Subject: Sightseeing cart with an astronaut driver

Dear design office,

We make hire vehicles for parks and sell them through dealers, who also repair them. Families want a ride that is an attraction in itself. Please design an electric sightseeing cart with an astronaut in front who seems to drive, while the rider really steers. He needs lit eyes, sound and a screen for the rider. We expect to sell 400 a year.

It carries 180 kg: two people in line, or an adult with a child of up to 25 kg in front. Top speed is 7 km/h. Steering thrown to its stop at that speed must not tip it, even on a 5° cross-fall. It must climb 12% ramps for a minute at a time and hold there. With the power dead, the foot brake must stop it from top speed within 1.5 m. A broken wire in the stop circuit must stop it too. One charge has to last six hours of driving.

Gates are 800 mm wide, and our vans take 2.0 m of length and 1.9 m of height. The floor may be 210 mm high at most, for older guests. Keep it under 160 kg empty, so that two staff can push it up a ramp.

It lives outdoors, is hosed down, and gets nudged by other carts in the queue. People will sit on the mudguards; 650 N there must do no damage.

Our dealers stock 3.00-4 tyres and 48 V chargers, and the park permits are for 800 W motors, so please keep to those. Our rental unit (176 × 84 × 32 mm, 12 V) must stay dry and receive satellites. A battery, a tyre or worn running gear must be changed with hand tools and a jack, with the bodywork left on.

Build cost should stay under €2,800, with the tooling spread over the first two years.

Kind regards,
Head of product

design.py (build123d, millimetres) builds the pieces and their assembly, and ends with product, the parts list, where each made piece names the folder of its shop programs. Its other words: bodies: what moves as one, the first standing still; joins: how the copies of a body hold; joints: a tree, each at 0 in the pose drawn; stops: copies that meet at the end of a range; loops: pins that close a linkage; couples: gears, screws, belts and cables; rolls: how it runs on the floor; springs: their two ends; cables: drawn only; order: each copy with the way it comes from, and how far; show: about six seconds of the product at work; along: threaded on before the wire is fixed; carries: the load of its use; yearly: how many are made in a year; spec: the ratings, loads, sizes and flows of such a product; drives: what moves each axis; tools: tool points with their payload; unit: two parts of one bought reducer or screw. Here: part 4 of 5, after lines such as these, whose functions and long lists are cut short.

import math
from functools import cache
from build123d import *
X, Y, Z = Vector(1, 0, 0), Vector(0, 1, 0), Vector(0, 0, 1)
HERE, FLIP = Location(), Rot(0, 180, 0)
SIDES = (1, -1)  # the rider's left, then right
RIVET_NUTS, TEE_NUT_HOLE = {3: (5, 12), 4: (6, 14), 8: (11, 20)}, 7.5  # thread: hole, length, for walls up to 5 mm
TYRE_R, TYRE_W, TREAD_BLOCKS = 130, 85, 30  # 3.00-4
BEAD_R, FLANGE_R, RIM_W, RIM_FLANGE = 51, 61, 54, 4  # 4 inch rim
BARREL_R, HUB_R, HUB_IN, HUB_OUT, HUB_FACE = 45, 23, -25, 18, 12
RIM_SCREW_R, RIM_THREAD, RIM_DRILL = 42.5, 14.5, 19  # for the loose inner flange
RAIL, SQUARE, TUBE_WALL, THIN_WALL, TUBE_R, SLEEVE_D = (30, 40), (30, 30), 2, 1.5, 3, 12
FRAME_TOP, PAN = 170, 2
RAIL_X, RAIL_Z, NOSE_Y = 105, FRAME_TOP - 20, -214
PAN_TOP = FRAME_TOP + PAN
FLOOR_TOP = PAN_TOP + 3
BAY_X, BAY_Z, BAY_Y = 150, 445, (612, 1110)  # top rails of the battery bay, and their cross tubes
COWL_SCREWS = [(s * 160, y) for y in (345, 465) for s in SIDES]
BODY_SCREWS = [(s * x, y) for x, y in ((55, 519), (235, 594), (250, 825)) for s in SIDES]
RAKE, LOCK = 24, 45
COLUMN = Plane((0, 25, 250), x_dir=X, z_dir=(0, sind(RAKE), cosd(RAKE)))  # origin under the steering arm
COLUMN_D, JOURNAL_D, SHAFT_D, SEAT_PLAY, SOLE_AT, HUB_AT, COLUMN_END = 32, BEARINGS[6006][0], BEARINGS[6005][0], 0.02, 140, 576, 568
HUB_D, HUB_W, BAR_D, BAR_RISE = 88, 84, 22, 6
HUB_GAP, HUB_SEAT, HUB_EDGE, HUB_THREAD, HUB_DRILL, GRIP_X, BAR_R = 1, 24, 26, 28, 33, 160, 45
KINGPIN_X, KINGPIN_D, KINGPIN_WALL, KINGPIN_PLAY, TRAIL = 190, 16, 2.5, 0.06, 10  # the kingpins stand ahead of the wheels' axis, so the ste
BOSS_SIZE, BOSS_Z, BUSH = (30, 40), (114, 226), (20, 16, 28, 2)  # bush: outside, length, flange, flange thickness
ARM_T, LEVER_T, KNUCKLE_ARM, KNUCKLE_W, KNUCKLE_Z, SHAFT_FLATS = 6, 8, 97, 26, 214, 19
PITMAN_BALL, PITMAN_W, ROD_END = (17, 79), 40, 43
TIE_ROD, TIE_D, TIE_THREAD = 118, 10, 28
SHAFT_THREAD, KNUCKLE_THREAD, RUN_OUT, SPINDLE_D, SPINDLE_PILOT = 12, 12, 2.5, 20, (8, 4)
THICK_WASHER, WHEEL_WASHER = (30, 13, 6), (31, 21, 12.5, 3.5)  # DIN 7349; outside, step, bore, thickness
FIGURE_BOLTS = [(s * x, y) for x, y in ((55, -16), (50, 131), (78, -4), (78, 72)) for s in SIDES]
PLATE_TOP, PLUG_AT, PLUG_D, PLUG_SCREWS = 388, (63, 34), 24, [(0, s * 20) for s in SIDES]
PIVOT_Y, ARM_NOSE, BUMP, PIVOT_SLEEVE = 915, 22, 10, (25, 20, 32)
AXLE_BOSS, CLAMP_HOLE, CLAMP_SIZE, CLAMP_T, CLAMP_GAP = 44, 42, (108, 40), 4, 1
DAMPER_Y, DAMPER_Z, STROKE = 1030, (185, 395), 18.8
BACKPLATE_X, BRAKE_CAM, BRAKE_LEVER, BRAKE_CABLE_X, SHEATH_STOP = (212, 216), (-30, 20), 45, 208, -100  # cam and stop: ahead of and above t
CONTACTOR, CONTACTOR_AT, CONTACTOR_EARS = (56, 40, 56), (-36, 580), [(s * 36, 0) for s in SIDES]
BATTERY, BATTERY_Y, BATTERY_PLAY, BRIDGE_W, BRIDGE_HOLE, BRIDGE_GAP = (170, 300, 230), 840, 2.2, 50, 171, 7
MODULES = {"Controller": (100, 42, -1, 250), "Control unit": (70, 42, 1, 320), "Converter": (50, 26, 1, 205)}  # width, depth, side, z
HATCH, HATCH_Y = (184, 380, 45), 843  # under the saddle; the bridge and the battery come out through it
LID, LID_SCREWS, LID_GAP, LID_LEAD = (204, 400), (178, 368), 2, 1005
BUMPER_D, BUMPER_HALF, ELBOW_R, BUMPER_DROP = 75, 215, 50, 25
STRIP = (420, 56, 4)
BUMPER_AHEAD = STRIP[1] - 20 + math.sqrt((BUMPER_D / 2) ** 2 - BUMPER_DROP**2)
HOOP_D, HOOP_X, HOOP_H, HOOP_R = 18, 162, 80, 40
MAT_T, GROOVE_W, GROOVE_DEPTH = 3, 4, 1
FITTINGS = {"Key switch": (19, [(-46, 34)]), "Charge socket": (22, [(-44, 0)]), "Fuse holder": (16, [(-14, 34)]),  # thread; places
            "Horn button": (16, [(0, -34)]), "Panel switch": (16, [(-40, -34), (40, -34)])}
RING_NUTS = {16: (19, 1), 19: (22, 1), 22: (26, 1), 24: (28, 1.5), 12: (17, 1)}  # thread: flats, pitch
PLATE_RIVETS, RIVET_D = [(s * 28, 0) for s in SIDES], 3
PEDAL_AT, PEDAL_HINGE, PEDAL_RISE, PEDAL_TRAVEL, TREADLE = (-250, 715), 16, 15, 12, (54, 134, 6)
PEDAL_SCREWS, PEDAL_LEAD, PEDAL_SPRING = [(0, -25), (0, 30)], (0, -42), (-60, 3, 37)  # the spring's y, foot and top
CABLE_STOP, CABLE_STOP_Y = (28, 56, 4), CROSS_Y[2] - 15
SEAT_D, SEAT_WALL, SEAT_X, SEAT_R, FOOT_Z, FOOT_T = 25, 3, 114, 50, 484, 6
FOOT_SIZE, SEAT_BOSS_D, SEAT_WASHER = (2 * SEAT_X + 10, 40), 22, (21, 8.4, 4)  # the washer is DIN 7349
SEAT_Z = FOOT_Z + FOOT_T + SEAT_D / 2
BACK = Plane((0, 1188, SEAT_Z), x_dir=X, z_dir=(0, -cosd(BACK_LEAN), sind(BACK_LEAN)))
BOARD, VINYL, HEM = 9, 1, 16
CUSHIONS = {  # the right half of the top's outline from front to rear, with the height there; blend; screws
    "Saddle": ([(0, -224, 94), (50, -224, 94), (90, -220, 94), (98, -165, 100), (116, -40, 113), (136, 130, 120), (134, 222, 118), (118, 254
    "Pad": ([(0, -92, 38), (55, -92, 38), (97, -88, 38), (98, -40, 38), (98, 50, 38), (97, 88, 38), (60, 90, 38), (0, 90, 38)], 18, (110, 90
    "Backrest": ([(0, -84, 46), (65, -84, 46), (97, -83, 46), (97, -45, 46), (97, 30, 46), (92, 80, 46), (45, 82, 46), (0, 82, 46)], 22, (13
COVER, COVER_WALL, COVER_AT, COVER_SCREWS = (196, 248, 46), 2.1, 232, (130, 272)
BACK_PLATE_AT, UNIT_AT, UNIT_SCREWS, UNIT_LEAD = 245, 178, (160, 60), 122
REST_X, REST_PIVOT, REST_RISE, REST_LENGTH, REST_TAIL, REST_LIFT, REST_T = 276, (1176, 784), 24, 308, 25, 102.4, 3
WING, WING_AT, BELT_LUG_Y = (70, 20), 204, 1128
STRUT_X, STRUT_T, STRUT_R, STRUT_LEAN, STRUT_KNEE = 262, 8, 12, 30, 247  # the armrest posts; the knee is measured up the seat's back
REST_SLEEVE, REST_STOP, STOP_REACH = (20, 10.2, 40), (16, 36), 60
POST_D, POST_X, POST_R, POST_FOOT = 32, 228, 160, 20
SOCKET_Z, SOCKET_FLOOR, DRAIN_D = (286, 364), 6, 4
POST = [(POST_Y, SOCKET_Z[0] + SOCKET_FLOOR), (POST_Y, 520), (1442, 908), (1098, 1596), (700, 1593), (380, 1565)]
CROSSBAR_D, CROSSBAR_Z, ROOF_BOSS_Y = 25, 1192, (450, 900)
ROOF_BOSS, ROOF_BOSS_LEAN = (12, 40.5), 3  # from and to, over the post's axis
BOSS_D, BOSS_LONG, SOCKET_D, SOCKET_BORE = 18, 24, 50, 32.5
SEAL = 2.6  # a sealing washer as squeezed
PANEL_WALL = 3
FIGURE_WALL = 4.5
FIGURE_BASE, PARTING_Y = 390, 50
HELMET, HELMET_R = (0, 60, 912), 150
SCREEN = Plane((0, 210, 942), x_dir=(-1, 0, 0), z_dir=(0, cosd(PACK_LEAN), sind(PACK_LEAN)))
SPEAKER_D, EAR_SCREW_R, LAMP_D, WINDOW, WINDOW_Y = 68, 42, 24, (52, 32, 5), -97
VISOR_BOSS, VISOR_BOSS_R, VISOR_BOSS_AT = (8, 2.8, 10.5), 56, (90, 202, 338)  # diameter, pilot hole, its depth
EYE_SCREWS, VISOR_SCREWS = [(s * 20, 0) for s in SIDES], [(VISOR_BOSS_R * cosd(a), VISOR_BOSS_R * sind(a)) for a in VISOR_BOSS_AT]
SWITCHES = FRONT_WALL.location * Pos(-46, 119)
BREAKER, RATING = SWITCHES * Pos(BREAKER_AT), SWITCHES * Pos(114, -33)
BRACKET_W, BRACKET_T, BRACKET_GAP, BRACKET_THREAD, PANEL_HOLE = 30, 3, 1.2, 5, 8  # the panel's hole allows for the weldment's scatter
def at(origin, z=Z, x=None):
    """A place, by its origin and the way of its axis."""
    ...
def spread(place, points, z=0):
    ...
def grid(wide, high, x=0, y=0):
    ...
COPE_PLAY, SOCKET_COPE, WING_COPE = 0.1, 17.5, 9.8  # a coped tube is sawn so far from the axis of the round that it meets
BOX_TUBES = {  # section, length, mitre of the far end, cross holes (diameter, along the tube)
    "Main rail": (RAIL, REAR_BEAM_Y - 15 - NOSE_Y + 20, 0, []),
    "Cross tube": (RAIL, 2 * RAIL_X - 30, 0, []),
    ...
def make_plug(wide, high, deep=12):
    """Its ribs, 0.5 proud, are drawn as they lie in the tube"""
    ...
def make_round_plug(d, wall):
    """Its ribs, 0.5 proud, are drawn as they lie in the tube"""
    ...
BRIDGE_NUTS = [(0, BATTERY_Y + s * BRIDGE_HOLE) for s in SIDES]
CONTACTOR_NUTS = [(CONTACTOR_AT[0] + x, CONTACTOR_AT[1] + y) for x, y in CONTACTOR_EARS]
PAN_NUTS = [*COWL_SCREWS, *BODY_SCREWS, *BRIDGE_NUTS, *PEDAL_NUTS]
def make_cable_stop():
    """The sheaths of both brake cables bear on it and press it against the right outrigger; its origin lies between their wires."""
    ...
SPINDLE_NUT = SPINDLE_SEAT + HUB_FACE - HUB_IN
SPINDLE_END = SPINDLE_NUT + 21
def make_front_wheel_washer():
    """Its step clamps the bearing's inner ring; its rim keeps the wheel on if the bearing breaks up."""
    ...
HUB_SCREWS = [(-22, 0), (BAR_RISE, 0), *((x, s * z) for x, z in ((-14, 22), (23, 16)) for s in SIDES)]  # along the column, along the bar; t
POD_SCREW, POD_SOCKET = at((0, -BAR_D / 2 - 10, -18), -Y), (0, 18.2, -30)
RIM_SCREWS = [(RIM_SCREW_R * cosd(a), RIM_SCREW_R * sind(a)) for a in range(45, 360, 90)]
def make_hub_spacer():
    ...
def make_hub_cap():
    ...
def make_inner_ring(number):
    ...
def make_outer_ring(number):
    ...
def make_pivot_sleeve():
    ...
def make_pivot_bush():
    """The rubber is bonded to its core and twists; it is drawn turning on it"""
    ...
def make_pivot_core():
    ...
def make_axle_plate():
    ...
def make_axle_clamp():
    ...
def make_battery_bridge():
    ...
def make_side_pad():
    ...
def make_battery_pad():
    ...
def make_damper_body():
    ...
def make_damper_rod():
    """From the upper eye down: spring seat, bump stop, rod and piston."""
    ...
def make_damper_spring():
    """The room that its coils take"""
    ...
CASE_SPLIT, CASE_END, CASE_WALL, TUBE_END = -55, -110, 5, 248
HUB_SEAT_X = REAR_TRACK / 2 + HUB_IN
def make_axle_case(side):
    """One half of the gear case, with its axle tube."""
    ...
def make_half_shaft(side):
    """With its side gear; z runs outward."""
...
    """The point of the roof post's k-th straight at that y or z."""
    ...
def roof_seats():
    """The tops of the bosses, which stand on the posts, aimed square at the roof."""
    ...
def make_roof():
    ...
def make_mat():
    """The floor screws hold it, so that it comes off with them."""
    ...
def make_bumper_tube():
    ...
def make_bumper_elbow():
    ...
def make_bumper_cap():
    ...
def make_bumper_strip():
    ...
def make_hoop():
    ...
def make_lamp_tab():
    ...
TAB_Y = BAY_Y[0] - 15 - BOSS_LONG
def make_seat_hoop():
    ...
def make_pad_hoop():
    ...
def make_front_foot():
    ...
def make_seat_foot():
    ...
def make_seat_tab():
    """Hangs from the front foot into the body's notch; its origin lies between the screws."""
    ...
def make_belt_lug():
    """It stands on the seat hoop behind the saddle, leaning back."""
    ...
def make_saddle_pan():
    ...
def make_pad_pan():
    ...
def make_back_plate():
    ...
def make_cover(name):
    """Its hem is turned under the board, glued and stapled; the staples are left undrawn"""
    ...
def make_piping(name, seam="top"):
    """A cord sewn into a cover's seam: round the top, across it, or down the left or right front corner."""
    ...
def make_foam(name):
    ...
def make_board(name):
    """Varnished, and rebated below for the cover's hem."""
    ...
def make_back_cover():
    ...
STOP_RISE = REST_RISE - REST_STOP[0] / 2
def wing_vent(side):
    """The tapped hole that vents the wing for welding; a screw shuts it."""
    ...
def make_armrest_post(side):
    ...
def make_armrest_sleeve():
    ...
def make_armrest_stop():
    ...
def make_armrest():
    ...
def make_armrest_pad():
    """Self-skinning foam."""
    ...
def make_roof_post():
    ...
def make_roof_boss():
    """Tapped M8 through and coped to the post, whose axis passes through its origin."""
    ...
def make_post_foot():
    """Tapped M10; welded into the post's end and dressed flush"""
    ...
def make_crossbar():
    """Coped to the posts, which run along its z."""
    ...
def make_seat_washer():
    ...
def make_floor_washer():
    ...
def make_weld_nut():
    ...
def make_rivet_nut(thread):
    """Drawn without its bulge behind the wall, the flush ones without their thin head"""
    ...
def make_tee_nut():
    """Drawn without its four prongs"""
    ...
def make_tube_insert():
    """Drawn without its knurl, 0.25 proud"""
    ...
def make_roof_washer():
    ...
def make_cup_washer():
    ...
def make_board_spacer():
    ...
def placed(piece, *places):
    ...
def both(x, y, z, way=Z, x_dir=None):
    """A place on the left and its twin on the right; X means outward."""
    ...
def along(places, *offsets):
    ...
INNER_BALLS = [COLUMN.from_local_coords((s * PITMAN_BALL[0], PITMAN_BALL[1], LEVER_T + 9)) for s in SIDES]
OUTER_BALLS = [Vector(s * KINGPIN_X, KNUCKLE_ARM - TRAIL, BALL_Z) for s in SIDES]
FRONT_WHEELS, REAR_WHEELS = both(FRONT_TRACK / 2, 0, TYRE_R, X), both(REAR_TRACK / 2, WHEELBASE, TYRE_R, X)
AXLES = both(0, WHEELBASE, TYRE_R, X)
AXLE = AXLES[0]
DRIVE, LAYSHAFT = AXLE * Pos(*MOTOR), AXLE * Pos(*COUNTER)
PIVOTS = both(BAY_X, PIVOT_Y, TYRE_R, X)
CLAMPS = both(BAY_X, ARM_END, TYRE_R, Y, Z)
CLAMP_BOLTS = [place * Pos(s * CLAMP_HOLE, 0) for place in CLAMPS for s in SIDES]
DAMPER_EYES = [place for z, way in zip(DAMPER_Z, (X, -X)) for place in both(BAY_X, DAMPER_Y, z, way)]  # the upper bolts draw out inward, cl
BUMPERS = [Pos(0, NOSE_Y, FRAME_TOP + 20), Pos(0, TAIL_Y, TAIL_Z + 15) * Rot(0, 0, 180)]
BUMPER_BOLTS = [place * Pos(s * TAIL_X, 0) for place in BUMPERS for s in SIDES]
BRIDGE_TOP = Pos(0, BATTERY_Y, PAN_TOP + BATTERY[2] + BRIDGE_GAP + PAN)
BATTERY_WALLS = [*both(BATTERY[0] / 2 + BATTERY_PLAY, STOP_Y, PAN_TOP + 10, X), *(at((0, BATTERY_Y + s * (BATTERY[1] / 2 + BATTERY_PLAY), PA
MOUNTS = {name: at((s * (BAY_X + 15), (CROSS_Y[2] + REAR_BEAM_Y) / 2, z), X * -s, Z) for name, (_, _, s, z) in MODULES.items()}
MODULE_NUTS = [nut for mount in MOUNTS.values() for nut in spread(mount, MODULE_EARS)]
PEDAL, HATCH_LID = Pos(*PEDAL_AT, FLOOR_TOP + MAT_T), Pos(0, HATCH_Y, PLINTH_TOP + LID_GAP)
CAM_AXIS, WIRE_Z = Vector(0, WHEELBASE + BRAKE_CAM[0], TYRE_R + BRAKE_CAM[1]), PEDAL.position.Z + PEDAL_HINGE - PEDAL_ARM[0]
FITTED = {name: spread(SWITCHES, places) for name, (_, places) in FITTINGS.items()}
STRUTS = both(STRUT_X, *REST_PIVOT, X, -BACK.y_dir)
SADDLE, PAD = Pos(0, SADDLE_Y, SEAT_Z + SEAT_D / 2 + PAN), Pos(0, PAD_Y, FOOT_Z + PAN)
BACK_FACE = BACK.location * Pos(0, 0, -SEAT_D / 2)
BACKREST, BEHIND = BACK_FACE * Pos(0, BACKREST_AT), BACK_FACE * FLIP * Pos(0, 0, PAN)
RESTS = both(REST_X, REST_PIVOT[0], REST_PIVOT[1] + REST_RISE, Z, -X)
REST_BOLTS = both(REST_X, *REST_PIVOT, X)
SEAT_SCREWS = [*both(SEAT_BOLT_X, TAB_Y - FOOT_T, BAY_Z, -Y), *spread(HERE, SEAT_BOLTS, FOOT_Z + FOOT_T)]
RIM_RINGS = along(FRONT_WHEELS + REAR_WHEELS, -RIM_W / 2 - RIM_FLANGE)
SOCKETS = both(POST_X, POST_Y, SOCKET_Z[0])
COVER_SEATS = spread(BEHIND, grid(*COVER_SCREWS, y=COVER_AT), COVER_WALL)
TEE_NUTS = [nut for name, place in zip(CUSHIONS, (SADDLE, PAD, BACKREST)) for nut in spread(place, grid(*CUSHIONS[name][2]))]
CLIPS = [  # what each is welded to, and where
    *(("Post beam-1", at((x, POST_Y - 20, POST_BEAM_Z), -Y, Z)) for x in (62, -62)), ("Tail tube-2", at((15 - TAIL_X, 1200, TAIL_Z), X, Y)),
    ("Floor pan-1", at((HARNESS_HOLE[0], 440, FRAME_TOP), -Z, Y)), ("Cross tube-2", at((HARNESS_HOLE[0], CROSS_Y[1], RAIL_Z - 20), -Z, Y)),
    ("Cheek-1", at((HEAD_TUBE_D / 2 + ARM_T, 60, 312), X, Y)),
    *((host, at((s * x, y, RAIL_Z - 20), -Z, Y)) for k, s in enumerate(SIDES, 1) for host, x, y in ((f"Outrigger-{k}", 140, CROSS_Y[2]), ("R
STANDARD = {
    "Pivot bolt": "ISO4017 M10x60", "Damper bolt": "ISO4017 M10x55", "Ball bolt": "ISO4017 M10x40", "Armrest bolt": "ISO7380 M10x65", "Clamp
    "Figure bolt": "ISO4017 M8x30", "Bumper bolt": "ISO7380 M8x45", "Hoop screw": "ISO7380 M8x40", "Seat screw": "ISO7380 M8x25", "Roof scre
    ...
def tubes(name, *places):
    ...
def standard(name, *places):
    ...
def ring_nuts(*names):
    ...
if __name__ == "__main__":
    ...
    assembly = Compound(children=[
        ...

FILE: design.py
        *standard("Rim screw", *(screw for flange in RIM_RINGS for screw in spread(flange * FLIP, RIM_SCREWS))),  # Rim screw
        *placed(make_inner_ring(6202), *along(FRONT_WHEELS, HUB_IN), *along(FRONT_WHEELS, HUB_FACE - 11)),  # Wheel bearing inner
        *placed(make_outer_ring(6202), *along(FRONT_WHEELS, HUB_IN), *along(FRONT_WHEELS, HUB_FACE - 11)),  # Wheel bearing outer
        *placed(make_hub_spacer(), *along(FRONT_WHEELS, HUB_IN + 11)),  # Hub spacer
        *placed(make_front_wheel_washer(), *along(FRONT_WHEELS, HUB_FACE)),  # Front wheel washer
        *standard("Front wheel nut", *along(FRONT_WHEELS, HUB_FACE + WHEEL_WASHER[3])),  # Front wheel nut
        *standard("Rear wheel washer", *along(REAR_WHEELS, HUB_FACE)),  # Rear wheel washer
        *standard("Rear wheel nut", *along(REAR_WHEELS, HUB_FACE + 2.5)),  # Rear wheel nut
        *placed(make_hub_cap(), *along(FRONT_WHEELS + REAR_WHEELS, HUB_OUT)),  # Hub cap
        *tubes("Trailing arm", *both(BAY_X, PIVOT_Y - ARM_NOSE, TYRE_R, Y, Z)),  # Trailing arm
        *placed(make_plug(*RAIL, 9), *both(BAY_X, PIVOT_Y - ARM_NOSE, TYRE_R, -Y)),  # Arm plug
        *placed(make_pivot_sleeve(), *PIVOTS),  # Pivot sleeve
        *placed(make_pivot_bush(), *PIVOTS),  # Pivot bush
        *placed(make_pivot_core(), *PIVOTS),  # Pivot core
        *standard("Pivot bolt", *along(PIVOTS, 22)),  # Pivot bolt
        *standard("Pivot nut", *(pivot * FLIP * Pos(0, 0, 22) for pivot in PIVOTS)),  # Pivot nut
        *placed(make_axle_plate(), *CLAMPS),  # Axle plate
        *placed(make_axle_clamp(), *along(CLAMPS, ARM_T + AXLE_BOSS)),  # Axle clamp
        *standard("Clamp bolt", *(bolt * FLIP for bolt in CLAMP_BOLTS)),  # Clamp bolt
        *placed(make_weld_nut(), *along(CLAMP_BOLTS, ARM_T + CLAMP_GAP + CLAMP_T)),  # Clamp nut
        *placed(make_damper_body(), *both(BAY_X, DAMPER_Y, DAMPER_Z[0])),  # Damper body
        *placed(make_damper_rod(), *both(BAY_X, DAMPER_Y, DAMPER_Z[1])),  # Damper rod
        *placed(make_damper_spring(), *both(BAY_X, DAMPER_Y, DAMPER_Z[0] + 32)),  # Damper spring
        *standard("Damper bolt", *along(DAMPER_EYES, 19)),  # Damper bolt
        *standard("Damper nut", *(eye * FLIP * Pos(0, 0, 19) for eye in DAMPER_EYES)),  # Damper nut
        AXLE * make_axle_case(1),  # Long axle case-1
        AXLE * make_axle_case(-1),  # Short axle case-1
        AXLES[0] * make_half_shaft(1),  # Long half shaft-1
        AXLES[1] * make_half_shaft(-1),  # Short half shaft-1
        AXLE * make_differential(),  # Differential-1
        AXLE * at((0, 0, -72), X) * make_spider(),  # Spider-1
        LAYSHAFT * make_countershaft(),  # Countershaft-1
        *placed(make_unit_bearing(6004), *along(AXLES, 228), AXLES[0] * Pos(0, 0, -4), AXLES[1] * Pos(0, 0, -CASE_END - 4)),  # Axle bearing
        *placed(make_axle_seal(), *along(AXLES, TUBE_END - 7)),  # Axle seal
        LAYSHAFT * Pos(0, 0, -CASE_WALL - 8) * make_unit_bearing(6001),  # Countershaft bearing-1
        *placed(make_unit_bearing(6201), LAYSHAFT * Pos(0, 0, CASE_END + CASE_WALL), *along([DRIVE], 3, 113)),  # Shaft bearing
        DRIVE * make_motor_case(),  # Motor case-1
        DRIVE * make_motor_stator(),  # Motor stator-1
        DRIVE * make_motor_rotor(),  # Motor rotor-1
        DRIVE * make_hall_board(),  # Hall sensors-1
        DRIVE * make_brake(),  # Brake-1
        DRIVE * make_brake_disc(),  # Brake disc-1
        *placed(make_brake_drum(), *AXLES),  # Brake drum
        AXLES[0] * make_backplate(1),  # Left backplate-1
        AXLES[1] * make_backplate(-1),  # Right backplate-1
        *placed(make_brake_lever(), *both(*CAM_AXIS, X, -Z)),  # Brake lever
        at((PEDAL_AT[0], CABLE_STOP_Y, WIRE_Z), -Y, X) * make_cable_stop(),  # Cable stop-1
        Pos(*CONTACTOR_AT, PAN_TOP) * make_contactor(),  # Contactor-1
        Pos(0, BATTERY_Y, PAN_TOP) * make_battery(),  # Battery-1
        BRIDGE_TOP * at((0, 0, -PAN), Z, Y) * make_battery_bridge(),  # Battery bridge-1
        *placed(make_battery_pad(), *spread(BRIDGE_TOP * FLIP, [(0, s * 100) for s in SIDES], PAN)),  # Battery pad
        *placed(make_side_pad(), *(wall * FLIP for wall in BATTERY_WALLS)),  # Side pad
        MOUNTS["Controller"] * make_module("Controller"),  # Controller-1
        MOUNTS["Controller"] * Pos(0, 0, 6) * make_controller_board(),  # Controller board-1
        MOUNTS["Converter"] * make_module("Converter"),  # Converter-1
        MOUNTS["Control unit"] * make_module("Control unit"),  # Control unit-1
        PLUG * make_figure_plug(),  # Figure plug-1
        HERE * make_rear_body(),  # Rear body-1
        HATCH_LID * make_hatch_lid(),  # Hatch lid-1
        HATCH_LID * Pos(0, 0, -1.5 * LID_GAP) * make_hatch_seal(),  # Hatch seal-1
        HATCH_LID * Pos(0, LID_LEAD - HATCH_Y) * make_grommet(14, PANEL_WALL),  # Lid grommet-1
        SWITCHES * make_switch_panel(),  # Switch panel-1
        *placed(make_fitting("Key switch"), *along(FITTED["Key switch"], PANEL_WALL)),  # Key switch
        *placed(make_fitting("Charge socket"), *along(FITTED["Charge socket"], PANEL_WALL)),  # Charge socket
        BREAKER * Pos(0, 0, PANEL_WALL) * make_breaker(),  # Breaker-1
        *placed(make_fitting("Fuse holder"), *along(FITTED["Fuse holder"], PANEL_WALL)),  # Fuse holder
        *placed(make_fitting("Horn button"), *along(FITTED["Horn button"], PANEL_WALL)),  # Horn button

        *placed(make_fitting("Panel switch"), *along(FITTED["Panel switch"], PANEL_WALL)),  # Panel switch
        *ring_nuts("Key switch"),  # Key nut
        *ring_nuts("Charge socket"),  # Socket nut
        *ring_nuts("Fuse holder", "Horn button", "Panel switch"),  # Button nut
        RATING * make_rating_plate(),  # Rating plate-1
        *placed(make_plate_rivet(), *spread(RATING, PLATE_RIVETS, 0.5)),  # Plate rivet
        HERE * make_cowl(),  # Cowl-1
        Pos(0, 0, FLOOR_TOP) * make_mat(),  # Mat-1
        PEDAL * make_pedal_base(),  # Pedal base-1
        PEDAL * make_pedal_treadle(),  # Pedal treadle-1
        PEDAL * Pos(0, *PEDAL_SPRING[:2]) * make_pedal_spring(),  # Pedal spring-1
        *placed(make_floor_washer(), *spread(HERE, COWL_SCREWS + BODY_SCREWS, FLOOR_TOP + MAT_T)),  # Floor washer
        *standard("Floor screw", *spread(HERE, COWL_SCREWS + BODY_SCREWS, FLOOR_TOP + MAT_T + 1.6), *spread(HERE, BRIDGE_NUTS, PAN_TOP + PAN), *spread(PEDAL, PEDAL_SCREWS, 3), BUMPERS[1] * FLIP),  # Floor screw
        HERE * make_figure(),  # Figure-1
        *placed(make_rivet_nut(8), *spread(HERE, FIGURE_BOLTS, FIGURE_BASE)),  # Rivet nut
        *placed(make_rivet_nut(4), *(nut * FLIP for nut in EAR_NUTS + SCREEN_NUTS + PLUG_NUTS + PANEL_NUTS + LID_NUTS)),  # Trim nut
        *placed(make_rivet_nut(3), *spread(FACE * FLIP, EYE_SCREWS)),  # Board nut
        *standard("Figure bolt", *(at((x, y, PLATE_TOP - 4), -Z) for x, y in FIGURE_BOLTS)),  # Figure bolt
        *placed(make_cup_washer(), *along(panel_pins(), 0.1)),  # Cup washer
        *standard("Cowl screw", *along(panel_pins(), 1.1)),  # Cowl screw
        at(HELMET, -Y, X) * make_visor(),  # Visor-1
        *placed(make_visor_boss(), *(FACE * Rot(0, 0, a + 180) * Pos(-VISOR_BOSS_R, 0) for a in VISOR_BOSS_AT)),  # Visor boss
        at(HELMET, -Y, X) * make_visor_tape(),  # Visor tape-1
        *standard("Visor screw", *spread(FACE * FLIP, VISOR_SCREWS, FIGURE_WALL)),  # Visor screw
        FACE * Pos(0, 0, 2) * make_eye_board(),  # Eye board-1
        *placed(make_board_spacer(), *spread(FACE, EYE_SCREWS)),  # Board spacer
        *standard("Board screw", *spread(FACE, EYE_SCREWS, 3.6)),  # Board screw
        *placed(make_speaker(), *EARS),  # Speaker
        *placed(make_ear_ring(), *along(EARS, 2)),  # Ear ring
        CHEST * make_chest_lamp(),  # Chest lamp-1
        CHEST * FLIP * Pos(0, 0, FIGURE_WALL) * make_ring_nut(LAMP_D),  # Lamp nut-1
        SENSOR * make_range_sensor(),  # Range sensor-1
        SCREEN.location * make_screen(),  # Screen-1
        *standard("Trim screw", *along(EAR_NUTS, 3), *along(SCREEN_NUTS, 4), *along(PLUG_NUTS + PANEL_NUTS[:4], 3), *along(PANEL_NUTS[4:], 6), *along(LID_NUTS, LID_GAP + PANEL_WALL)),  # Trim screw
        *placed(make_bumper_strip(), *BUMPERS),  # Bumper strip
        *placed(make_bumper_tube(), *(bumper * at((0, -BUMPER_AHEAD, -BUMPER_DROP), X) for bumper in BUMPERS)),  # Bumper tube
        *placed(make_bumper_elbow(), *(bumper * at((s * BUMPER_HALF, -BUMPER_AHEAD, -BUMPER_DROP), Z * s, X * s) for bumper in BUMPERS for s in SIDES)),  # Bumper elbow
        *placed(make_bumper_cap(), *(bumper * cap for bumper in BUMPERS for cap in both(BUMPER_HALF + ELBOW_R, ELBOW_R - BUMPER_AHEAD, -BUMPER_DROP, Y))),  # Bumper cap
        *standard("Bumper bolt", *along(BUMPER_BOLTS, STRIP[2])),  # Bumper bolt
        *standard("Bumper nut", *(bolt * FLIP * Pos(0, 0, high) for bolt, high in zip(BUMPER_BOLTS, (20, 20, 30, 30)))),  # Bumper nut
        BUMPERS[0] * Pos(0, 0, STRIP[2]) * make_hoop(),  # Hoop-1
        BUMPERS[0] * Pos(0, -HOOP_D / 2 - 11, STRIP[2] + HOOP_H - 1) * make_lamp_tab(),  # Lamp tab-1
        *placed(make_tube_insert(), *(BUMPERS[0] * foot for foot in both(HOOP_X, 0, STRIP[2]))),  # Tube insert
        *standard("Hoop screw", *both(HOOP_X, NOSE_Y, FRAME_TOP, -Z)),  # Hoop screw
        BUMPERS[1] * Pos(0, 0, STRIP[2]) * make_rear_sensor(),  # Rear sensor-1
        HERE * make_seat_hoop(),  # Seat hoop-1
        HERE * make_pad_hoop(),  # Pad hoop-1
        Pos(0, TAB_Y + 14, FOOT_Z) * make_front_foot(),  # Front foot-1
        Pos(0, BAY_Y[1], FOOT_Z) * make_seat_foot(),  # Seat foot-1
        at((0, TAB_Y, BAY_Z), -Y, X) * make_seat_tab(),  # Seat tab-1
        *placed(make_belt_lug(), *(at((s * SEAT_X - 2, BELT_LUG_Y, SEAT_Z + SEAT_D / 2), X, Y) for s in SIDES)),  # Belt lug
        *placed(make_seat_washer(), *SEAT_SCREWS),  # Seat washer
        *standard("Seat screw", *along(SEAT_SCREWS, SEAT_WASHER[2])),  # Seat screw
        SADDLE * Pos(0, 0, -PAN) * make_saddle_pan(),  # Saddle pan-1
        SADDLE * make_board("Saddle"),  # Saddle board-1
        SADDLE * make_foam("Saddle"),  # Saddle foam-1
        SADDLE * make_cover("Saddle"),  # Saddle cover-1
        SADDLE * make_piping("Saddle"),  # Saddle piping-1
        SADDLE * make_piping("Saddle", "cross"),  # Cross piping-1
        SADDLE * make_piping("Saddle", "left"),  # Left piping-1
        SADDLE * make_piping("Saddle", "right"),  # Right piping-1
        PAD * Pos(0, 0, -PAN) * make_pad_pan(),  # Pad pan-1
        PAD * make_board("Pad"),  # Pad board-1
        PAD * make_foam("Pad"),  # Pad foam-1
        PAD * make_cover("Pad"),  # Pad cover-1
        PAD * make_piping("Pad"),  # Pad piping-1
        BACK_FACE * Pos(0, BACK_PLATE_AT, -PAN) * make_back_plate(),  # Back plate-1
        BACKREST * make_board("Backrest"),  # Backrest board-1
        BACKREST * make_foam("Backrest"),  # Backrest foam-1
        BACKREST * make_cover("Backrest"),  # Backrest cover-1
        BACKREST * make_piping("Backrest"),  # Backrest piping-1
        BEHIND * Pos(0, UNIT_AT) * make_rental_unit(),  # Rental unit-1
        *standard("Unit screw", *spread(BACK_FACE, grid(*UNIT_SCREWS, y=UNIT_AT)), *along(MODULE_NUTS, 2), *spread(HERE, CONTACTOR_NUTS, PAN_TOP + 2)),  # Unit screw
        BEHIND * Pos(0, COVER_AT) * make_back_cover(),  # Back cover-1
        *standard("Cover screw", *along(COVER_SEATS[:2], 1.6)),  # Cover screw
        *standard("Long cover screw", *along(COVER_SEATS[2:], 1.6)),  # Long cover screw
        *standard("Cover washer", *COVER_SEATS),  # Cover washer
        *placed(make_tee_nut(), *TEE_NUTS),  # Tee nut
        *standard("Cushion screw", *(screw * FLIP for screw in along(TEE_NUTS[:-2], -PAN))),  # Cushion screw
        *tubes("Wing", *(BACK.location * root for root in both(SEAT_X + WING_COPE, WING_AT, 0, X))),  # Wing
        STRUTS[0] * make_armrest_post(1),  # Left armrest post-1
        STRUTS[1] * make_armrest_post(-1),  # Right armrest post-1
        *standard("Wing screw", *(strut * wing_vent(s) for strut, s in zip(STRUTS, SIDES))),  # Wing screw
        *placed(make_armrest_sleeve(), *along(REST_BOLTS, -REST_SLEEVE[2] / 2)),  # Armrest sleeve
        *placed(make_armrest_stop(), *both(REST_X, REST_PIVOT[0] - STOP_REACH, REST_PIVOT[1] + STOP_RISE, X)),  # Armrest stop
        *placed(make_armrest(), *RESTS),  # Armrest
        *placed(make_armrest_pad(), *along(RESTS, PAN)),  # Armrest pad
        *standard("Friction washer", *along(REST_BOLTS, 20), *along(REST_BOLTS, -22)),  # Friction washer
        *standard("Armrest bolt", *along(REST_BOLTS, 22 + REST_T)),  # Armrest bolt
        *standard("Armrest nut", *(bolt * FLIP * Pos(0, 0, 22 + REST_T) for bolt in REST_BOLTS)),  # Armrest nut
        *placed(make_roof_post(), *both(POST_X, 0, 0)),  # Roof post
        *placed(make_post_foot(), *along(SOCKETS, SOCKET_FLOOR)),  # Post foot
        *placed(make_roof_boss(), *along(roof_seats(), -ROOF_BOSS[1])),  # Roof boss
        *placed(make_round_plug(POST_D, TUBE_WALL), *both(POST_X, *POST[5], Vector(0, *POST[5]) - Vector(0, *POST[4]))),  # Post plug
        *placed(make_crossbar(), *(at((0, *point), Vector(0, *POST[k + 1]) - Vector(0, *POST[k]), X) for k, point in ((2, on_post(2, z=CROSSBAR_Z)), (4, on_post(4, y=POST[5][0] + 25))))),  # Crossbar
        *standard("Post screw", *(socket * FLIP for socket in SOCKETS)),  # Post screw
        HERE * make_roof(),  # Roof-1
        *placed(make_roof_washer(), *roof_seats(), *along(roof_seats(), SEAL + PANEL_WALL)),  # Roof washer
        *standard("Roof screw", *along(roof_seats(), 2 * SEAL + PANEL_WALL)),  # Roof screw
    ])


# ---- Pieces
def each(name, *numbers):
    """Copies by their numbers; the first alone if none is given."""
    return [f"{name}-{k}" for k in numbers or (1,)]


def first(name, count):
    return each(name, *range(1, count + 1))


def four(name, k):
    """The k-th set of four copies."""
    return each(name, *range(4 * k - 3, 4 * k + 1))


def ones(*names, k=1):
    return [f"{name}-{k}" for name in names]


def thread(male, d, start, end, pitch=None):
    return {"male": male, "d": d, "pitch": pitch or {3: 0.5, 4: 0.7, 5: 0.8, 6: 1, 8: 1.25, 10: 1.5, 12: 1.75, 14: 2}[d], "from": start, "to": end}


def fine(male, d, long):
    """The thread of a fitting's stem or of its ring nut."""
    return [thread(male, d, Z * 0, Z * long, RING_NUTS[d][1])]


S235, S355, BLACK = "mild steel S235", "structural steel S355", "black paint"
MADE = [
    (S235, BLACK, ["Side rail", "End cap", "Arch stay", "Stay plate", "Tail bracket", "Cable stop", "Floor pan", "Battery stop", "Damper lug", "Pivot lug", "Axle yoke", "Cheek", "Front bracket", "Side bracket",
                   "Nose bracket", "Nose sleeve", "Tail sleeve", "Head tube", "Boss", "Roof boss", "Post socket", "Post foot", "Module rail", "Switch bracket", "Belt lug",
                   "Pivot sleeve", "Axle plate", "Axle clamp", "Battery bridge", "Saddle pan", "Pad pan", "Back plate", "Armrest", "Armrest sleeve", "Armrest stop", "Crossbar"]),
    (S355, BLACK, [*BOX_TUBES, "Figure plate", "Column", "Handlebar", "Rim ring", "Seat hoop", "Pad hoop", "Seat foot", "Front foot", "Seat tab", "Wing stay", "Left armrest post", "Right armrest post", "Roof post"]),
    (S355, "zinc steel", ["Steering arm", "Knuckle arm", "Kingpin", "Spindle", "Tie rod"]),
    (S235, "zinc steel", ["Kingpin boss", "Arm spacer", "Hub spacer", "Front wheel washer"]),
    (S235, "white paint", ["Hoop", "Lamp tab"]),
    ("stainless steel 304", "chrome", ["Bumper strip", "Bumper tube", "Bumper cap"]),
    ("aluminium A356", "aluminium", ["Front rim", "Rear rim"]),
    ("aluminium 6061-T6", BLACK, ["Handlebar hub", "Hub clamp"]),
    ("aluminium 5052-H32", "aluminium", ["Ear ring"]),
    ("aluminium 5052-H32", "dark grey paint", ["Rating plate"]),
    ("ASA", "white plastic", ["Cowl", "Rear body", "Roof", "Back cover", "Hatch lid"]),
    ("ASA", "black plastic", ["Switch panel"]),
    ("HDPE", "white plastic", ["Figure"]),
    ("PC", "#14122a plastic", ["Visor", "Visor boss"]),
    ("rubber EPDM", "black rubber", ["Mat"]),
    ("plywood", "plywood", [f"{name} board" for name in CUSHIONS]),
    ("foam", "grey plastic", [f"{name} foam" for name in CUSHIONS]),
    ("foam", "black plastic", ["Armrest pad", "Hatch seal"]),
    ("leather", "black plastic", [f"{name} cover" for name in CUSHIONS]),
    ("FR4", "black plastic", ["Eye board"])]
TRANSAXLE = "transaxle 48 V 800 W: brushless motor with Hall sensors, 20:1 differential gearbox, 6 N m spring brake, two 90 mm cable drum brakes, motor and spring brake sealed to IP65"
DAMPER = "spring damper 210 mm, 150 N/mm, 700 N preload"
CONTROLLER = "brushless motor controller 48 V 1000 W, 60 A peak, IP67, with regenerative braking, speed limit, forward and reverse inhibit inputs and low-side brake output"
FOOT_PEDAL = "steel brake pedal for two Bowden cables, with return spring and Hall sensor 5 V, IP67"
SEAMS = {"Saddle": ["Saddle piping", "Cross piping", "Left piping", "Right piping"], "Pad": ["Pad piping"], "Backrest": ["Backrest piping"]}
NUT_THREADS = {"Key nut": 19, "Socket nut": 22, "Button nut": 16, "Lamp nut": LAMP_D, "Turn switch nut": 12}
TRANSAXLE_PARTS = {  # finish, grams, copies
    "Long axle case": ("aluminium", 1250, 1), "Short axle case": ("aluminium", 1050, 1), "Long half shaft": ("steel", 980, 1), "Short half shaft": ("steel", 630, 1),
    "Differential": ("steel", 900, 1), "Spider": ("steel", 100, 1), "Countershaft": ("steel", 620, 1), "Axle bearing": ("steel", 69, 4), "Axle seal": ("black rubber", 10, 2),
    "Countershaft bearing": ("steel", 22, 1), "Shaft bearing": ("steel", 37, 3), "Motor case": (BLACK, 750, 1), "Motor stator": ("copper", 2400, 1), "Motor rotor": ("steel", 1080, 1),
    "Hall sensors": ("green plastic", 10, 1), "Brake": ("zinc steel", 1250, 1), "Brake disc": ("steel", 90, 1),
    "Brake drum": (BLACK, 460, 2), "Left backplate": ("zinc steel", 400, 1), "Right backplate": ("zinc steel", 400, 1), "Brake lever": ("zinc steel", 35, 2)}
BOUGHT = {  # as sold, finish, grams
    **{name: (TRANSAXLE, finish, grams) for name, (finish, grams, _) in TRANSAXLE_PARTS.items()},
    "Damper body": (DAMPER, "chrome", 420), "Damper rod": (DAMPER, "chrome", 330), "Damper spring": (DAMPER, "steel", 380),
    "Column bearing inner": ("BEARING 6005", "steel", 25), "Column bearing outer": ("BEARING 6005", "steel", 55),
    "Head bearing inner": ("BEARING 6006", "steel", 38), "Head bearing outer": ("BEARING 6006", "steel", 78), "Circlip": ("circlip for bores DIN 472, 47 x 1.75", "blackened steel", 7),
    "Wheel bearing inner": ("BEARING 6202", "steel", 13), "Wheel bearing outer": ("BEARING 6202", "steel", 32),
    "Kingpin bush": ("self-lubricating flanged bush 16 x 20 x 18, oil-filled sintered bronze", "bronze", 22),
    "Rod end": ("rod end M10 female, series K", "zinc steel", 62), "Rod end ball": ("rod end M10 female, series K", "steel", 16),
    "Pivot bush": ("bonded rubber suspension bush 10 x 20 x 36", "black rubber", 18), "Pivot core": ("bonded rubber suspension bush 10 x 20 x 36", "steel", 21),
    "Tyre": ("pneumatic tyre 3.00-4 with inner tube", "black rubber", 1500), "Hub cap": ("snap-in hub cap 35", "chrome", 8),
    "Column boot": ("tapered rubber boot 30 x 55", "black rubber", 25), "Grip": ("handlebar grip 22 x 120", "black rubber", 55), "Stop button": ("handlebar stop switch 22 mm, latching, 60 V 2 A, with horn push", "black plastic", 50),
    "Throttle": ("Hall thumb throttle 5 V with reverse switch and gauge, 22 mm", "black plastic", 130),
    "Rail plug": ("ribbed tube plug 40 x 20", "black plastic", 5), "Clinch nut": ("CLINCH M6", "zinc steel", 2), "Grommet": ("grommet 32 x 24", "black rubber", 4),
    "Small grommet": ("grommet 14 x 6", "black rubber", 1), "Cable clip": ("weld-on cable clamp 10 mm, sleeved", BLACK, 6), "Tee nut": ("pronged tee nut M6 x 8", "zinc steel", 4),
    "Column washer": ("thick washer DIN 7349, 13 x 30 x 6", "zinc steel", 27), "Floor washer": ("wide washer ISO 7093, 6.4 x 18", BLACK, 3), "Clamp nut": ("weld nut DIN 929 M8", BLACK, 5),
    "Seat washer": ("thick washer DIN 7349, 8.4 x 21 x 4", BLACK, 9), "Module nut": ("CLINCH M4", "zinc steel", 0.7), "Lid grommet": ("grommet 14 x 6 for a wall of 3", "black rubber", 1), "Plate rivet": ("blind rivet 3 x 8", "aluminium", 0.2),
    **{name: (f"ring nut M{d} x {RING_NUTS[d][1]}", "zinc steel", 4) for name, d in NUT_THREADS.items()},
    **{name: ("upholstery piping 2.5 mm, cut to length", "dark grey plastic", 3) for names in SEAMS.values() for name in names},
    "Trim nut": ("knurled rivet nut M4 x 14, flush head, grip 2.5 to 5", "zinc steel", 1.6), "Board nut": ("knurled rivet nut M3 x 12, flush head, grip 3 to 5", "zinc steel", 1),
    "Battery pad": ("self-adhesive EPDM foam strip 40 x 10", "black rubber", 6), "Side pad": ("self-adhesive EPDM foam strip 20 x 3", "black rubber", 1),
    "Visor tape": ("self-adhesive EPDM foam tape 4 x 2", "black rubber", 1), "Arm plug": ("short ribbed tube plug 40 x 30", "black plastic", 6),
    "Rail nose": ("round-nosed ribbed tube plug 40 x 20", "black plastic", 9), "Stay plug": ("ribbed tube plug 25", "black plastic", 3),
    "Stay pad": ("self-adhesive domed rubber pad 60 x 8", "black rubber", 22), "Deck strip": ("self-adhesive EPDM strip 16 x 8", "black rubber", 45),
    "Frame plug": ("ribbed tube plug 40 x 30", "black plastic", 7), "Tail plug": ("ribbed tube plug 30 x 30", "black plastic", 5), "Post plug": ("ribbed tube plug 32", "black plastic", 5),
    "Rivet nut": ("knurled rivet nut M8 x 20, large flange, grip 3 to 5.5", "zinc steel", 9), "Tube insert": ("knurled tube insert M8 for a bore of 14", "zinc steel", 13),
    "Roof washer": ("EPDM sealing washer 8 x 24 x 3", "white rubber", 2), "Board spacer": ("nylon spacer 3.2 x 6 x 2", "white plastic", 0.1),
    "Cup washer": ("stainless cup washer 5 x 18", "chrome", 2), "Bumper elbow": ("polished weld elbow 75 x 1.5, 90 degrees", "chrome", 220),
    "Battery": ("lithium battery pack 48 V 40 Ah with protection board, thermistor, 80 A fuse and fused charge port, IP65", "dark grey plastic", 16000),
    "Controller": (CONTROLLER, "aluminium", 520), "Controller board": (CONTROLLER, "green plastic", 230),
    "Contactor": ("main contactor 48 V 100 A, coil 48 V 0.2 A, with precharge resistor, suppressor and plug block, IP67", "black plastic", 300),
    "Converter": ("fused DC converter 48 V to 12 V 10 A, IP67", "aluminium", 260),
    "Control unit": ("vehicle control unit 12 V, IP67: processor, sensor and button inputs, screen link, enable relay, two inhibit outputs, fused outputs, amplifier 2 x 10 W", "aluminium", 420),
    "Pedal base": (FOOT_PEDAL, BLACK, 260), "Pedal treadle": (FOOT_PEDAL, BLACK, 380), "Pedal spring": (FOOT_PEDAL, "blackened steel", 8),
    "Turn switch": ("inductive switch M12, 4 mm, 10 to 60 V, normally open, IP67", "steel", 30), "Panel switch": ("sealed toggle switch 16 mm, 12 V 2 A", "steel", 18),
    "Rental unit": ("rental unit 12 V 3 W: modem, satellite receiver, Bluetooth", "black plastic", 320), "Figure plug": ("sealed keyed flange receptacle, 24 poles 5 A", "black plastic", 35),
    "Key switch": ("key switch 60 V 5 A, 19 mm", "steel", 45), "Charge socket": ("charging socket 60 V 10 A with inhibit pin", "black plastic", 25),
    "Breaker": ("flanged circuit breaker 60 V 40 A with weather boot", "black plastic", 110), "Fuse holder": ("panel fuse holder with 5 A fuse", "black plastic", 12), "Horn button": ("push button 16 mm, 12 V 2 A", "black plastic", 12),
    "Speaker": ("marine loudspeaker 2.5 inch with gasket, 4 ohm 10 W", "black plastic", 220), "Chest lamp": ("lit push button 60 mm, 12 V 0.5 W", "#a6dfc0 plastic", 45),
    "Range sensor": ("range sensor 12 V 1 W, snap-in", "black plastic", 40), "Rear sensor": ("ultrasonic sensor 12 V 0.5 W", "black plastic", 40),
    "Screen": ("touch screen 7 inch, 12 V 5 W", "black plastic", 420)}
MATERIALS = {"Tyre": "rubber NR", "Grip": "rubber", "Column boot": "rubber", "Grommet": "rubber EPDM", "Roof washer": "rubber EPDM", "Pivot bush": "rubber NR", "Axle seal": "rubber NBR", "Hub cap": "ABS",
             "Small grommet": "rubber EPDM", "Battery pad": "foam", "Side pad": "foam", "Visor tape": "foam", "Cable clip": S235, "Clamp nut": S235, **dict.fromkeys(("Rail plug", "Rail nose", "Stay plug", "Frame plug", "Arm plug", "Tail plug", "Post plug"), "LDPE"),
             "Kingpin bush": "sintered bronze", "Bumper elbow": "stainless steel 304", "Board spacer": "PA6", "Damper spring": "spring steel", "Pedal spring": "spring steel",
             "Lid grommet": "rubber EPDM", "Stay pad": "rubber EPDM", "Deck strip": "rubber EPDM", "Circlip": "spring steel", **{name: "rubber" for names in SEAMS.values() for name in names}}
SHAFT_NUT = HUB_SEAT_X + HUB_FACE - HUB_IN
THREADS = {
    "Column": [thread(True, SHAFT_THREAD, Z * -RUN_OUT, Z * -22)],
    **{name: fine(True, d, -32) for name, (d, _) in FITTINGS.items()},
    **{name: fine(False, d, 4 if d < 24 else 8) for name, d in NUT_THREADS.items()},
    "Chest lamp": fine(True, LAMP_D, -26),
    "Turn switch": fine(True, 12, 40),
    "Clamp nut": [thread(False, 8, Z * 0, Z * 6.5)],
    **{f"{hand} armrest post": [thread(False, 6, *(p.position for p in along([wing_vent(s)], 0, -STRUT_T)))] for hand, s in zip(("Left", "Right"), SIDES)},
    "Spindle": [thread(True, KNUCKLE_THREAD, Z * SPINDLE_NUT, Z * SPINDLE_END)],
    "Tie rod": [thread(True, TIE_D, Z * 0, Z * TIE_THREAD), thread(True, TIE_D, Z * TIE_ROD, Z * (TIE_ROD - TIE_THREAD))],
    "Rod end": [thread(False, 10, X * ROD_END, X * 22)],
    **dict.fromkeys(BRACKETS, [thread(False, BRACKET_THREAD, Z * BRACKET_T, Z * 0)]),
    "Boss": [thread(False, 8, Z * BOSS_LONG, Z * 0)],
    "Post foot": [thread(False, 10, Z * 0, Z * POST_FOOT)],
    "Handlebar hub": [thread(False, 8, (x, -d / 2, z), (x, -HUB_THREAD, z)) for (x, z), d in zip(HUB_SCREWS, (JOURNAL_D, BAR_D, *[HUB_GAP] * 4))],
    "Long half shaft": [thread(True, 14, Z * SHAFT_NUT, Z * (SHAFT_NUT + 22))],
    "Short half shaft": [thread(True, 14, Z * SHAFT_NUT, Z * (SHAFT_NUT + 22))],
    "Rivet nut": [thread(False, 8, Z * -2, Z * RIVET_NUTS[8][1])],
    **{name: [thread(False, d, Z * 0, Z * RIVET_NUTS[d][1])] for name, d in (("Trim nut", 4), ("Board nut", 3))},
    "Tee nut": [thread(False, 6, Z * 1, Z * (BOARD + 1.2))],
    **dict.fromkeys(("Front rim", "Rear rim"), [thread(False, 6, (*p, -RIM_W / 2), (*p, RIM_THREAD - RIM_W / 2)) for p in RIM_SCREWS]),
    "Tube insert": [thread(False, 8, Z * 0, Z * 16)],
    **dict.fromkeys(("Stop button", "Throttle"), [thread(False, 4, POD_SCREW.position, POD_SCREW.position + Y * 10)]),
    "Rear sensor": [thread(False, 6, Z * 0, Z * 15)],
    "Rental unit": [thread(False, 4, (*p, 0), (*p, 10)) for p in grid(*UNIT_SCREWS)]}
PIECES = {name: {"folder": name.lower().replace(" ", "_"), "material": material, "finish": finish} for material, finish, names in MADE for name in names}
for name in CUSHIONS:
    PIECES[f"{name} cover"]["flexible"] = True
PIECES |= {name: {"bought": size} for name, size in STANDARD.items()}
PIECES |= {name: {"bought": sold, "finish": finish, "grams": grams} for name, (sold, finish, grams) in BOUGHT.items()}
FINISHES = {**dict.fromkeys(("Floor screw", "Trim screw", "Seat screw", "Armrest bolt", "Armrest nut", "Hub screw"), BLACK), "Roof screw": "white paint", "Unit screw": "zinc steel", "Wing screw": "zinc steel"}
for key, values in (("material", MATERIALS), ("threads", THREADS), ("finish", FINISHES)):
    for piece, value in values.items():
        PIECES[piece][key] = value

# ---- Bodies and joints
HANDS = (("left", 1, 1), ("right", 2, -1))  # name, copy, side
BODIES = {
    "frame": [],
    "column": [*ones("Column", "Column bearing inner", "Head bearing inner", "Arm spacer", "Steering arm", "Column washer", "Column nut", "Handlebar hub", "Hub clamp", "Handlebar", "Stop button", "Throttle"),
               "Column boot-1", *first("Hub screw", len(HUB_SCREWS)), *(copy for k in (1, 2) for copy in ones("Grip", "Pod screw", "Rod end ball", "Ball washer", "Ball bolt", "Ball nut", k=k))],
    "swing arm": ["Brace-3", *ones("Long axle case", "Short axle case", "Countershaft bearing", "Motor case", "Motor stator", "Hall sensors", "Brake", "Left backplate", "Right backplate"), *first("Shaft bearing", 3),
                  *(copy for name in ("Damper lug", "Clamp bolt", "Clamp nut", "Axle bearing") for copy in first(name, 4)),
                  *(copy for k in (1, 2) for copy in ones("Trailing arm", "Arm plug", "Pivot sleeve", "Pivot bush", "Axle plate", "Axle clamp", "Damper bolt", "Damper nut", "Axle seal", k=k))],
    "differential": ones("Differential", "Spider"),
    "countershaft": ["Countershaft-1"],
    "rotor": ones("Motor rotor", "Brake disc"),
    "treadle": ["Pedal treadle-1"]}
JOINTS = [
    {"name": "steering", "type": "hinge", "on": "frame", "moves": "column", "at": COLUMN.origin, "axis": COLUMN.z_dir, "range": [-LOCK, LOCK], "holds_by": "hand"},
    {"name": "suspension", "type": "hinge", "on": "frame", "moves": "swing arm", "at": [0, PIVOT_Y, TYRE_R], "axis": X, "range": [0, BUMP]},
    {"name": "rear axle", "type": "hinge", "on": "swing arm", "moves": "differential", "at": AXLE.position, "axis": X},
    {"name": "countershaft", "type": "hinge", "on": "swing arm", "moves": "countershaft", "at": LAYSHAFT.position, "axis": X},
    {"name": "motor", "type": "hinge", "on": "swing arm", "moves": "rotor", "at": DRIVE.position, "axis": X},
    {"name": "pedal", "type": "hinge", "on": "frame", "moves": "treadle", "at": PEDAL.position + Z * PEDAL_HINGE, "axis": X, "range": [0, PEDAL_TRAVEL]}]
LOOPS = []
SPRINGS = [{"copy": "Pedal spring-1", **{end: [body, PEDAL.position + Vector(0, PEDAL_SPRING[0], z)] for end, body, z in zip(("from", "to"), ("frame", "treadle"), PEDAL_SPRING[1:])}}]
STOPS = [{"joint": "pedal", "at": end, "between": ones("Pedal treadle", "Pedal base")} for end in (0, PEDAL_TRAVEL)]
for hand, k, s in HANDS:
    BODIES |= {
        f"{hand} knuckle": [*ones("Kingpin boss", "Kingpin bush", "Spindle", "Knuckle arm", "Wheel bearing inner", "Hub spacer", "Front wheel washer", "Front wheel nut", k=k),
                            *ones("Kingpin bush", "Wheel bearing inner", "Rod end ball", "Ball washer", "Ball bolt", "Ball nut", k=k + 2)],
        f"{hand} tie rod": [f"Tie rod-{k}", *each("Rod end", k, k + 2), *each("Tie rod nut", k, k + 2)],
        f"{hand} front wheel": [*ones("Front rim", "Rim ring", "Tyre", "Hub cap", k=k), *four("Rim screw", k), *each("Wheel bearing outer", k, k + 2)],
        f"{hand} rear wheel": [*ones("Rear rim", "Brake drum", "Rear wheel washer", "Rear wheel nut", k=k), *ones("Rim ring", "Tyre", "Hub cap", k=k + 2), *four("Rim screw", k + 2),
                               "Long half shaft-1" if s > 0 else "Short half shaft-1"],
        f"{hand} brake lever": [f"Brake lever-{k}"],
        f"{hand} damper": [f"Damper body-{k}", f"Damper spring-{k}"],
        f"{hand} damper rod": [f"Damper rod-{k}"],
        f"{hand} armrest": ones("Armrest", "Armrest pad", k=k)}
    lower, upper = ([s * BAY_X, DAMPER_Y, z] for z in DAMPER_Z)
    JOINTS += [
        {"name": f"{hand} kingpin", "type": "hinge", "on": "frame", "moves": f"{hand} knuckle", "at": [s * KINGPIN_X, -TRAIL, BOSS_Z[0]], "axis": Z},
        {"name": f"{hand} tie rod", "type": "ball", "on": f"{hand} knuckle", "moves": f"{hand} tie rod", "at": OUTER_BALLS[k - 1], "axis": (OUTER_BALLS[k - 1] - INNER_BALLS[k - 1]).normalized()},
        {"name": f"{hand} front wheel", "type": "hinge", "on": f"{hand} knuckle", "moves": f"{hand} front wheel", "at": FRONT_WHEELS[k - 1].position, "axis": X},
        {"name": f"{hand} rear wheel", "type": "hinge", "on": "swing arm", "moves": f"{hand} rear wheel", "at": REAR_WHEELS[k - 1].position, "axis": X},
        {"name": f"{hand} brake", "type": "hinge", "on": "swing arm", "moves": f"{hand} brake lever", "at": CAM_AXIS + X * s * sum(BACKPLATE_X) / 2, "axis": -X},
        {"name": f"{hand} damper eye", "type": "hinge", "on": "swing arm", "moves": f"{hand} damper", "at": lower, "axis": X},
        {"name": f"{hand} damper", "type": "slide", "on": f"{hand} damper", "moves": f"{hand} damper rod", "at": upper, "axis": -Z, "range": [0, STROKE]},
        {"name": f"{hand} armrest", "type": "hinge", "on": "frame", "moves": f"{hand} armrest", "at": [s * REST_X, *REST_PIVOT], "axis": -X, "range": [0, REST_LIFT],
         "holds_by": [f"Friction washer-{k}", f"Armrest-{k}"]}]
    LOOPS += [{"between": [f"{hand} tie rod", "column"], "type": "ball", "at": INNER_BALLS[k - 1], "axis": COLUMN.z_dir}, {"between": [f"{hand} damper rod", "frame"], "at": upper, "axis": X}]
    SPRINGS += [{"copy": f"Damper spring-{k}", "from": [f"{hand} damper", Vector(lower) + Z * 32], "to": [f"{hand} damper rod", Vector(upper) - Z * 58]}]
    STOPS += [{"joint": "steering", "at": -s * LOCK, "between": ["Steering arm-1", f"Cheek-{k}"]},
              *({"joint": f"{hand} armrest", "at": end, "between": [f"Armrest-{k}", stop]} for end, stop in ((0, f"Armrest stop-{k}"), (REST_LIFT, f"{hand.title()} armrest post-1")))]


# ---- Joins; all welds are MIG, those of the bumpers TIG; those of the crush sleeves are dressed flush
def joined(how, copy, *others):
    return [[copy, other, how] for other in others]


BACK_NUTS = each("Clinch nut", len(PAN_NUTS) + 1, len(PAN_NUTS) + 2)

JOINS = [
    *joined("weld", "Rear beam-1", "Floor pan-1", *first("Pivot lug", 4), *first("Rear stay", 2)), *joined("weld", "Floor pan-1", *first("Upright", 4), *first("Battery stop", 2)),
    *([host, f"Cable clip-{k}", "weld"] for k, (host, _) in enumerate(CLIPS, 1)),
    *(join for k, (_, _, side, _) in enumerate(MODULES.values(), 1) for join in
      joined("weld", f"Module rail-{k}", *each("Upright", *((1, 3) if side > 0 else (2, 4)))) + joined("press", f"Module rail-{k}", *each("Module nut", 2 * k - 1, 2 * k))),
    *joined("weld", "Axle beam-1", *first("Axle yoke", 2), *first("Cheek", 2)), *joined("weld", "Cross tube-1", *first("Nose bracket", 2)), *joined("weld", "Hoop-1", "Lamp tab-1"),
    *joined("weld", "Figure plate-1", "Front bracket-1", *first("Side bracket", 2)), *joined("weld", "Nose tube-1", *first("Nose sleeve", 4)), *joined("press", "Nose tube-1", *each("Rail plug", 3, 4)),
    *joined("weld", "Seat hoop-1", *ones("Front foot", "Seat foot"), *first("Wing", 2), *first("Belt lug", 2), "Saddle pan-1", "Back plate-1"), *joined("weld", "Pad hoop-1", "Front foot-1", "Pad pan-1"),
    *joined("weld", "Front foot-1", "Seat tab-1"), *joined("weld", "Outrigger-2", "Cable stop-1"),
    *joined("press", "Floor pan-1", *first("Clinch nut", len(PAN_NUTS)), *each("Module nut", 7, 8)),
    *joined("press", "Head tube-1", *ones("Column bearing outer", "Head bearing outer")), *joined("snap", "Head tube-1", "Circlip-1"),
    *joined("press", "Hoop-1", *first("Tube insert", 2)),
    *joined("press", "Handlebar-1", *first("Grip", 2)), *joined("press", "Column-1", "Column boot-1"),
    *joined("crimp", "Figure-1", *first("Rivet nut", 8), *first("Trim nut", 12), *first("Board nut", 2)), *joined("crimp", "Rear body-1", *each("Trim nut", *range(13, 25)), *first("Plate rivet", 2)),
    *joined("press", "Back plate-1", *BACK_NUTS), *(join for k, name in enumerate(CUSHIONS, 1) for join in joined("press", f"{name} board-1", *four("Tee nut", k))), *joined("snap", "Figure-1", "Range sensor-1"),
    *joined("glue", "Visor-1", "Visor tape-1", *first("Visor boss", 3)), *joined("glue", "Battery bridge-1", *first("Battery pad", 2), *each("Side pad", 3, 4)), *joined("glue", "Hatch lid-1", "Hatch seal-1"),
    *(join for name in CUSHIONS for join in joined("glue", f"{name} board-1", f"{name} foam-1", f"{name} cover-1") + joined("sew", f"{name} cover-1", *ones(*SEAMS[name])))]
for hand, k, _ in HANDS:
    JOINS += [
        *joined("weld", f"Main rail-{k}", *first("Cross tube", 3), *ones("Rear beam", "Axle beam", "Nose tube", "Floor pan"), *ones("Outrigger", "Front outrigger", k=k)),
        *(join for cap, tube in zip(each("End cap", k, k + 2, k + 4), ("Rear beam-1", *ones("Outrigger", "Front outrigger", k=k))) for join in joined("weld", cap, tube, f"Side rail-{k}")),
        *joined("weld", f"Wing stay-{k}", *ones("Main rail", "Stay plate", k=k)), *joined("weld", f"Arch stay-{k}", f"Post socket-{k}", f"Stay plate-{k + 2}"), *joined("press", f"Wing stay-{k}", f"Stay plug-{k}"),
        *([f"Stay plate-{n}", f"Stay pad-{n}", "glue"] for n in (k, k + 2)), *joined("glue", f"Top rail-{k}", f"Deck strip-{k}"),
        *joined("weld", f"Cheek-{k}", *ones("Head tube", "Figure plate", "Switch bracket")),
        *joined("weld", f"Top rail-{k}", f"Hanger-{k}", *first("Brace", 2), *each("Upright", k, k + 2), *each("Damper lug", k + 4, k + 6)), *joined("weld", f"Brace-{k}", *each("Boss", 2 * k - 1, 2 * k)),
        *joined("weld", "Post beam-1", *ones("Hanger", "Rear stay", "Tail hanger", "Post socket", k=k)), *joined("weld", f"Tail tube-{k}", *ones("Tail hanger", "Tail sleeve", "Tail bracket", k=k)),
        *joined("weld", f"Kingpin boss-{k}", *ones("Spindle", "Knuckle arm", k=k)), *joined("weld", f"{hand.title()} armrest post-1", *ones("Wing", "Armrest sleeve", "Armrest stop", k=k)),
        *joined("weld", f"Trailing arm-{k}", "Brace-3", *ones("Pivot sleeve", "Axle plate", k=k), *each("Damper lug", k, k + 2)), *joined("weld", f"Axle clamp-{k}", *each("Clamp nut", 2 * k - 1, 2 * k)),
        *joined("weld", f"Roof post-{k}", *first("Crossbar", 2), *each("Roof boss", k, k + 2), f"Post foot-{k}"), *joined("weld", f"Bumper tube-{k}", f"Bumper strip-{k}", *each("Bumper elbow", 2 * k - 1, 2 * k)),
        *([f"Bumper elbow-{n}", f"Bumper cap-{n}", "weld"] for n in (k, k + 2)),
        *joined("press", f"Side rail-{k}", *ones("Rail nose", "Rail plug", k=k)), *joined("press", f"Kingpin boss-{k}", *each("Kingpin bush", k, k + 2)), *joined("press", f"Pivot sleeve-{k}", f"Pivot bush-{k}"),
        *joined("press", f"Front rim-{k}", f"Tyre-{k}", *each("Wheel bearing outer", k, k + 2)), *joined("press", f"Rear rim-{k}", f"Tyre-{k + 2}"),
        *joined("snap", f"Front rim-{k}", f"Hub cap-{k}"), *joined("snap", f"Rear rim-{k}", f"Hub cap-{k + 2}"),
        *joined("press", f"Roof post-{k}", f"Post plug-{k}"), *joined("press", f"Trailing arm-{k}", f"Arm plug-{k}"), *joined("glue", f"Speaker-{k}", f"Ear ring-{k}"),
        *joined("weld", f"Step rail-{k}", *ones("Outrigger", "Front outrigger", k=k)), *joined("weld", f"Rear step rail-{k}", f"Outrigger-{k}", "Rear beam-1"),
        *joined("press", f"Main rail-{k}", f"Frame plug-{k}"), *joined("press", f"Tail tube-{k}", *each("Tail plug", k, k + 2)), *joined("press", f"Top rail-{k}", *each("Tail plug", k + 4, k + 6)),
        *joined("glue", f"Armrest-{k}", f"Armrest pad-{k}"), *joined("glue", f"Battery stop-{k}", f"Side pad-{k}")]


# ---- Order of assembly
def put(way, travel, *steps):
    """One step for each copy or list of copies, all from one way."""
    return [{"put": [step] if isinstance(step, str) else step, "from": way, "travel": travel} for step in steps]


def lead(path, *steps):
    """Likewise, along a path from their place outward."""
    return [{"put": [step] if isinstance(step, str) else step, "path": path} for step in steps]


def group(name, start, *steps):
    return {"group": name, "steps": [{"put": [start]}, *steps]}


def sided(steps):
    """The steps for the left side and for the right; they get the copy's number and the way out."""
    return [step for _, k, s in HANDS for step in steps(k, X * s)]


def cushion(name, way):
    cover = group(f"{name} cover", f"{name} cover-1", *put(way, 120, *ones(*SEAMS[name])))
    return [cover, group(name, f"{name} board-1", *put(way, 150, four("Tee nut", list(CUSHIONS).index(name) + 1), f"{name} foam-1", f"@{name} cover")), *put(way, 150, f"@{name}")]


def module(name, *inside):
    """From above into the empty bay, then outward onto its rail."""
    k, inward = list(MODULES).index(name) + 1, Plane(MOUNTS[name]).z_dir
    return lead([inward * 40, Z * 300], ones(name, *inside)) + put(inward, 40, each("Unit screw", 2 * k + 3, 2 * k + 4))


def panel_screws(*numbers):
    return [step for k in numbers for step in put(Plane(panel_pins()[k - 1]).z_dir, 30, f"Cup washer-{k}", f"Cowl screw-{k}")]


def bearing(name, k):
    return ones(f"{name} bearing inner", f"{name} bearing outer", k=k)


UP_COLUMN, AHEAD = COLUMN.z_dir, BACK.z_dir
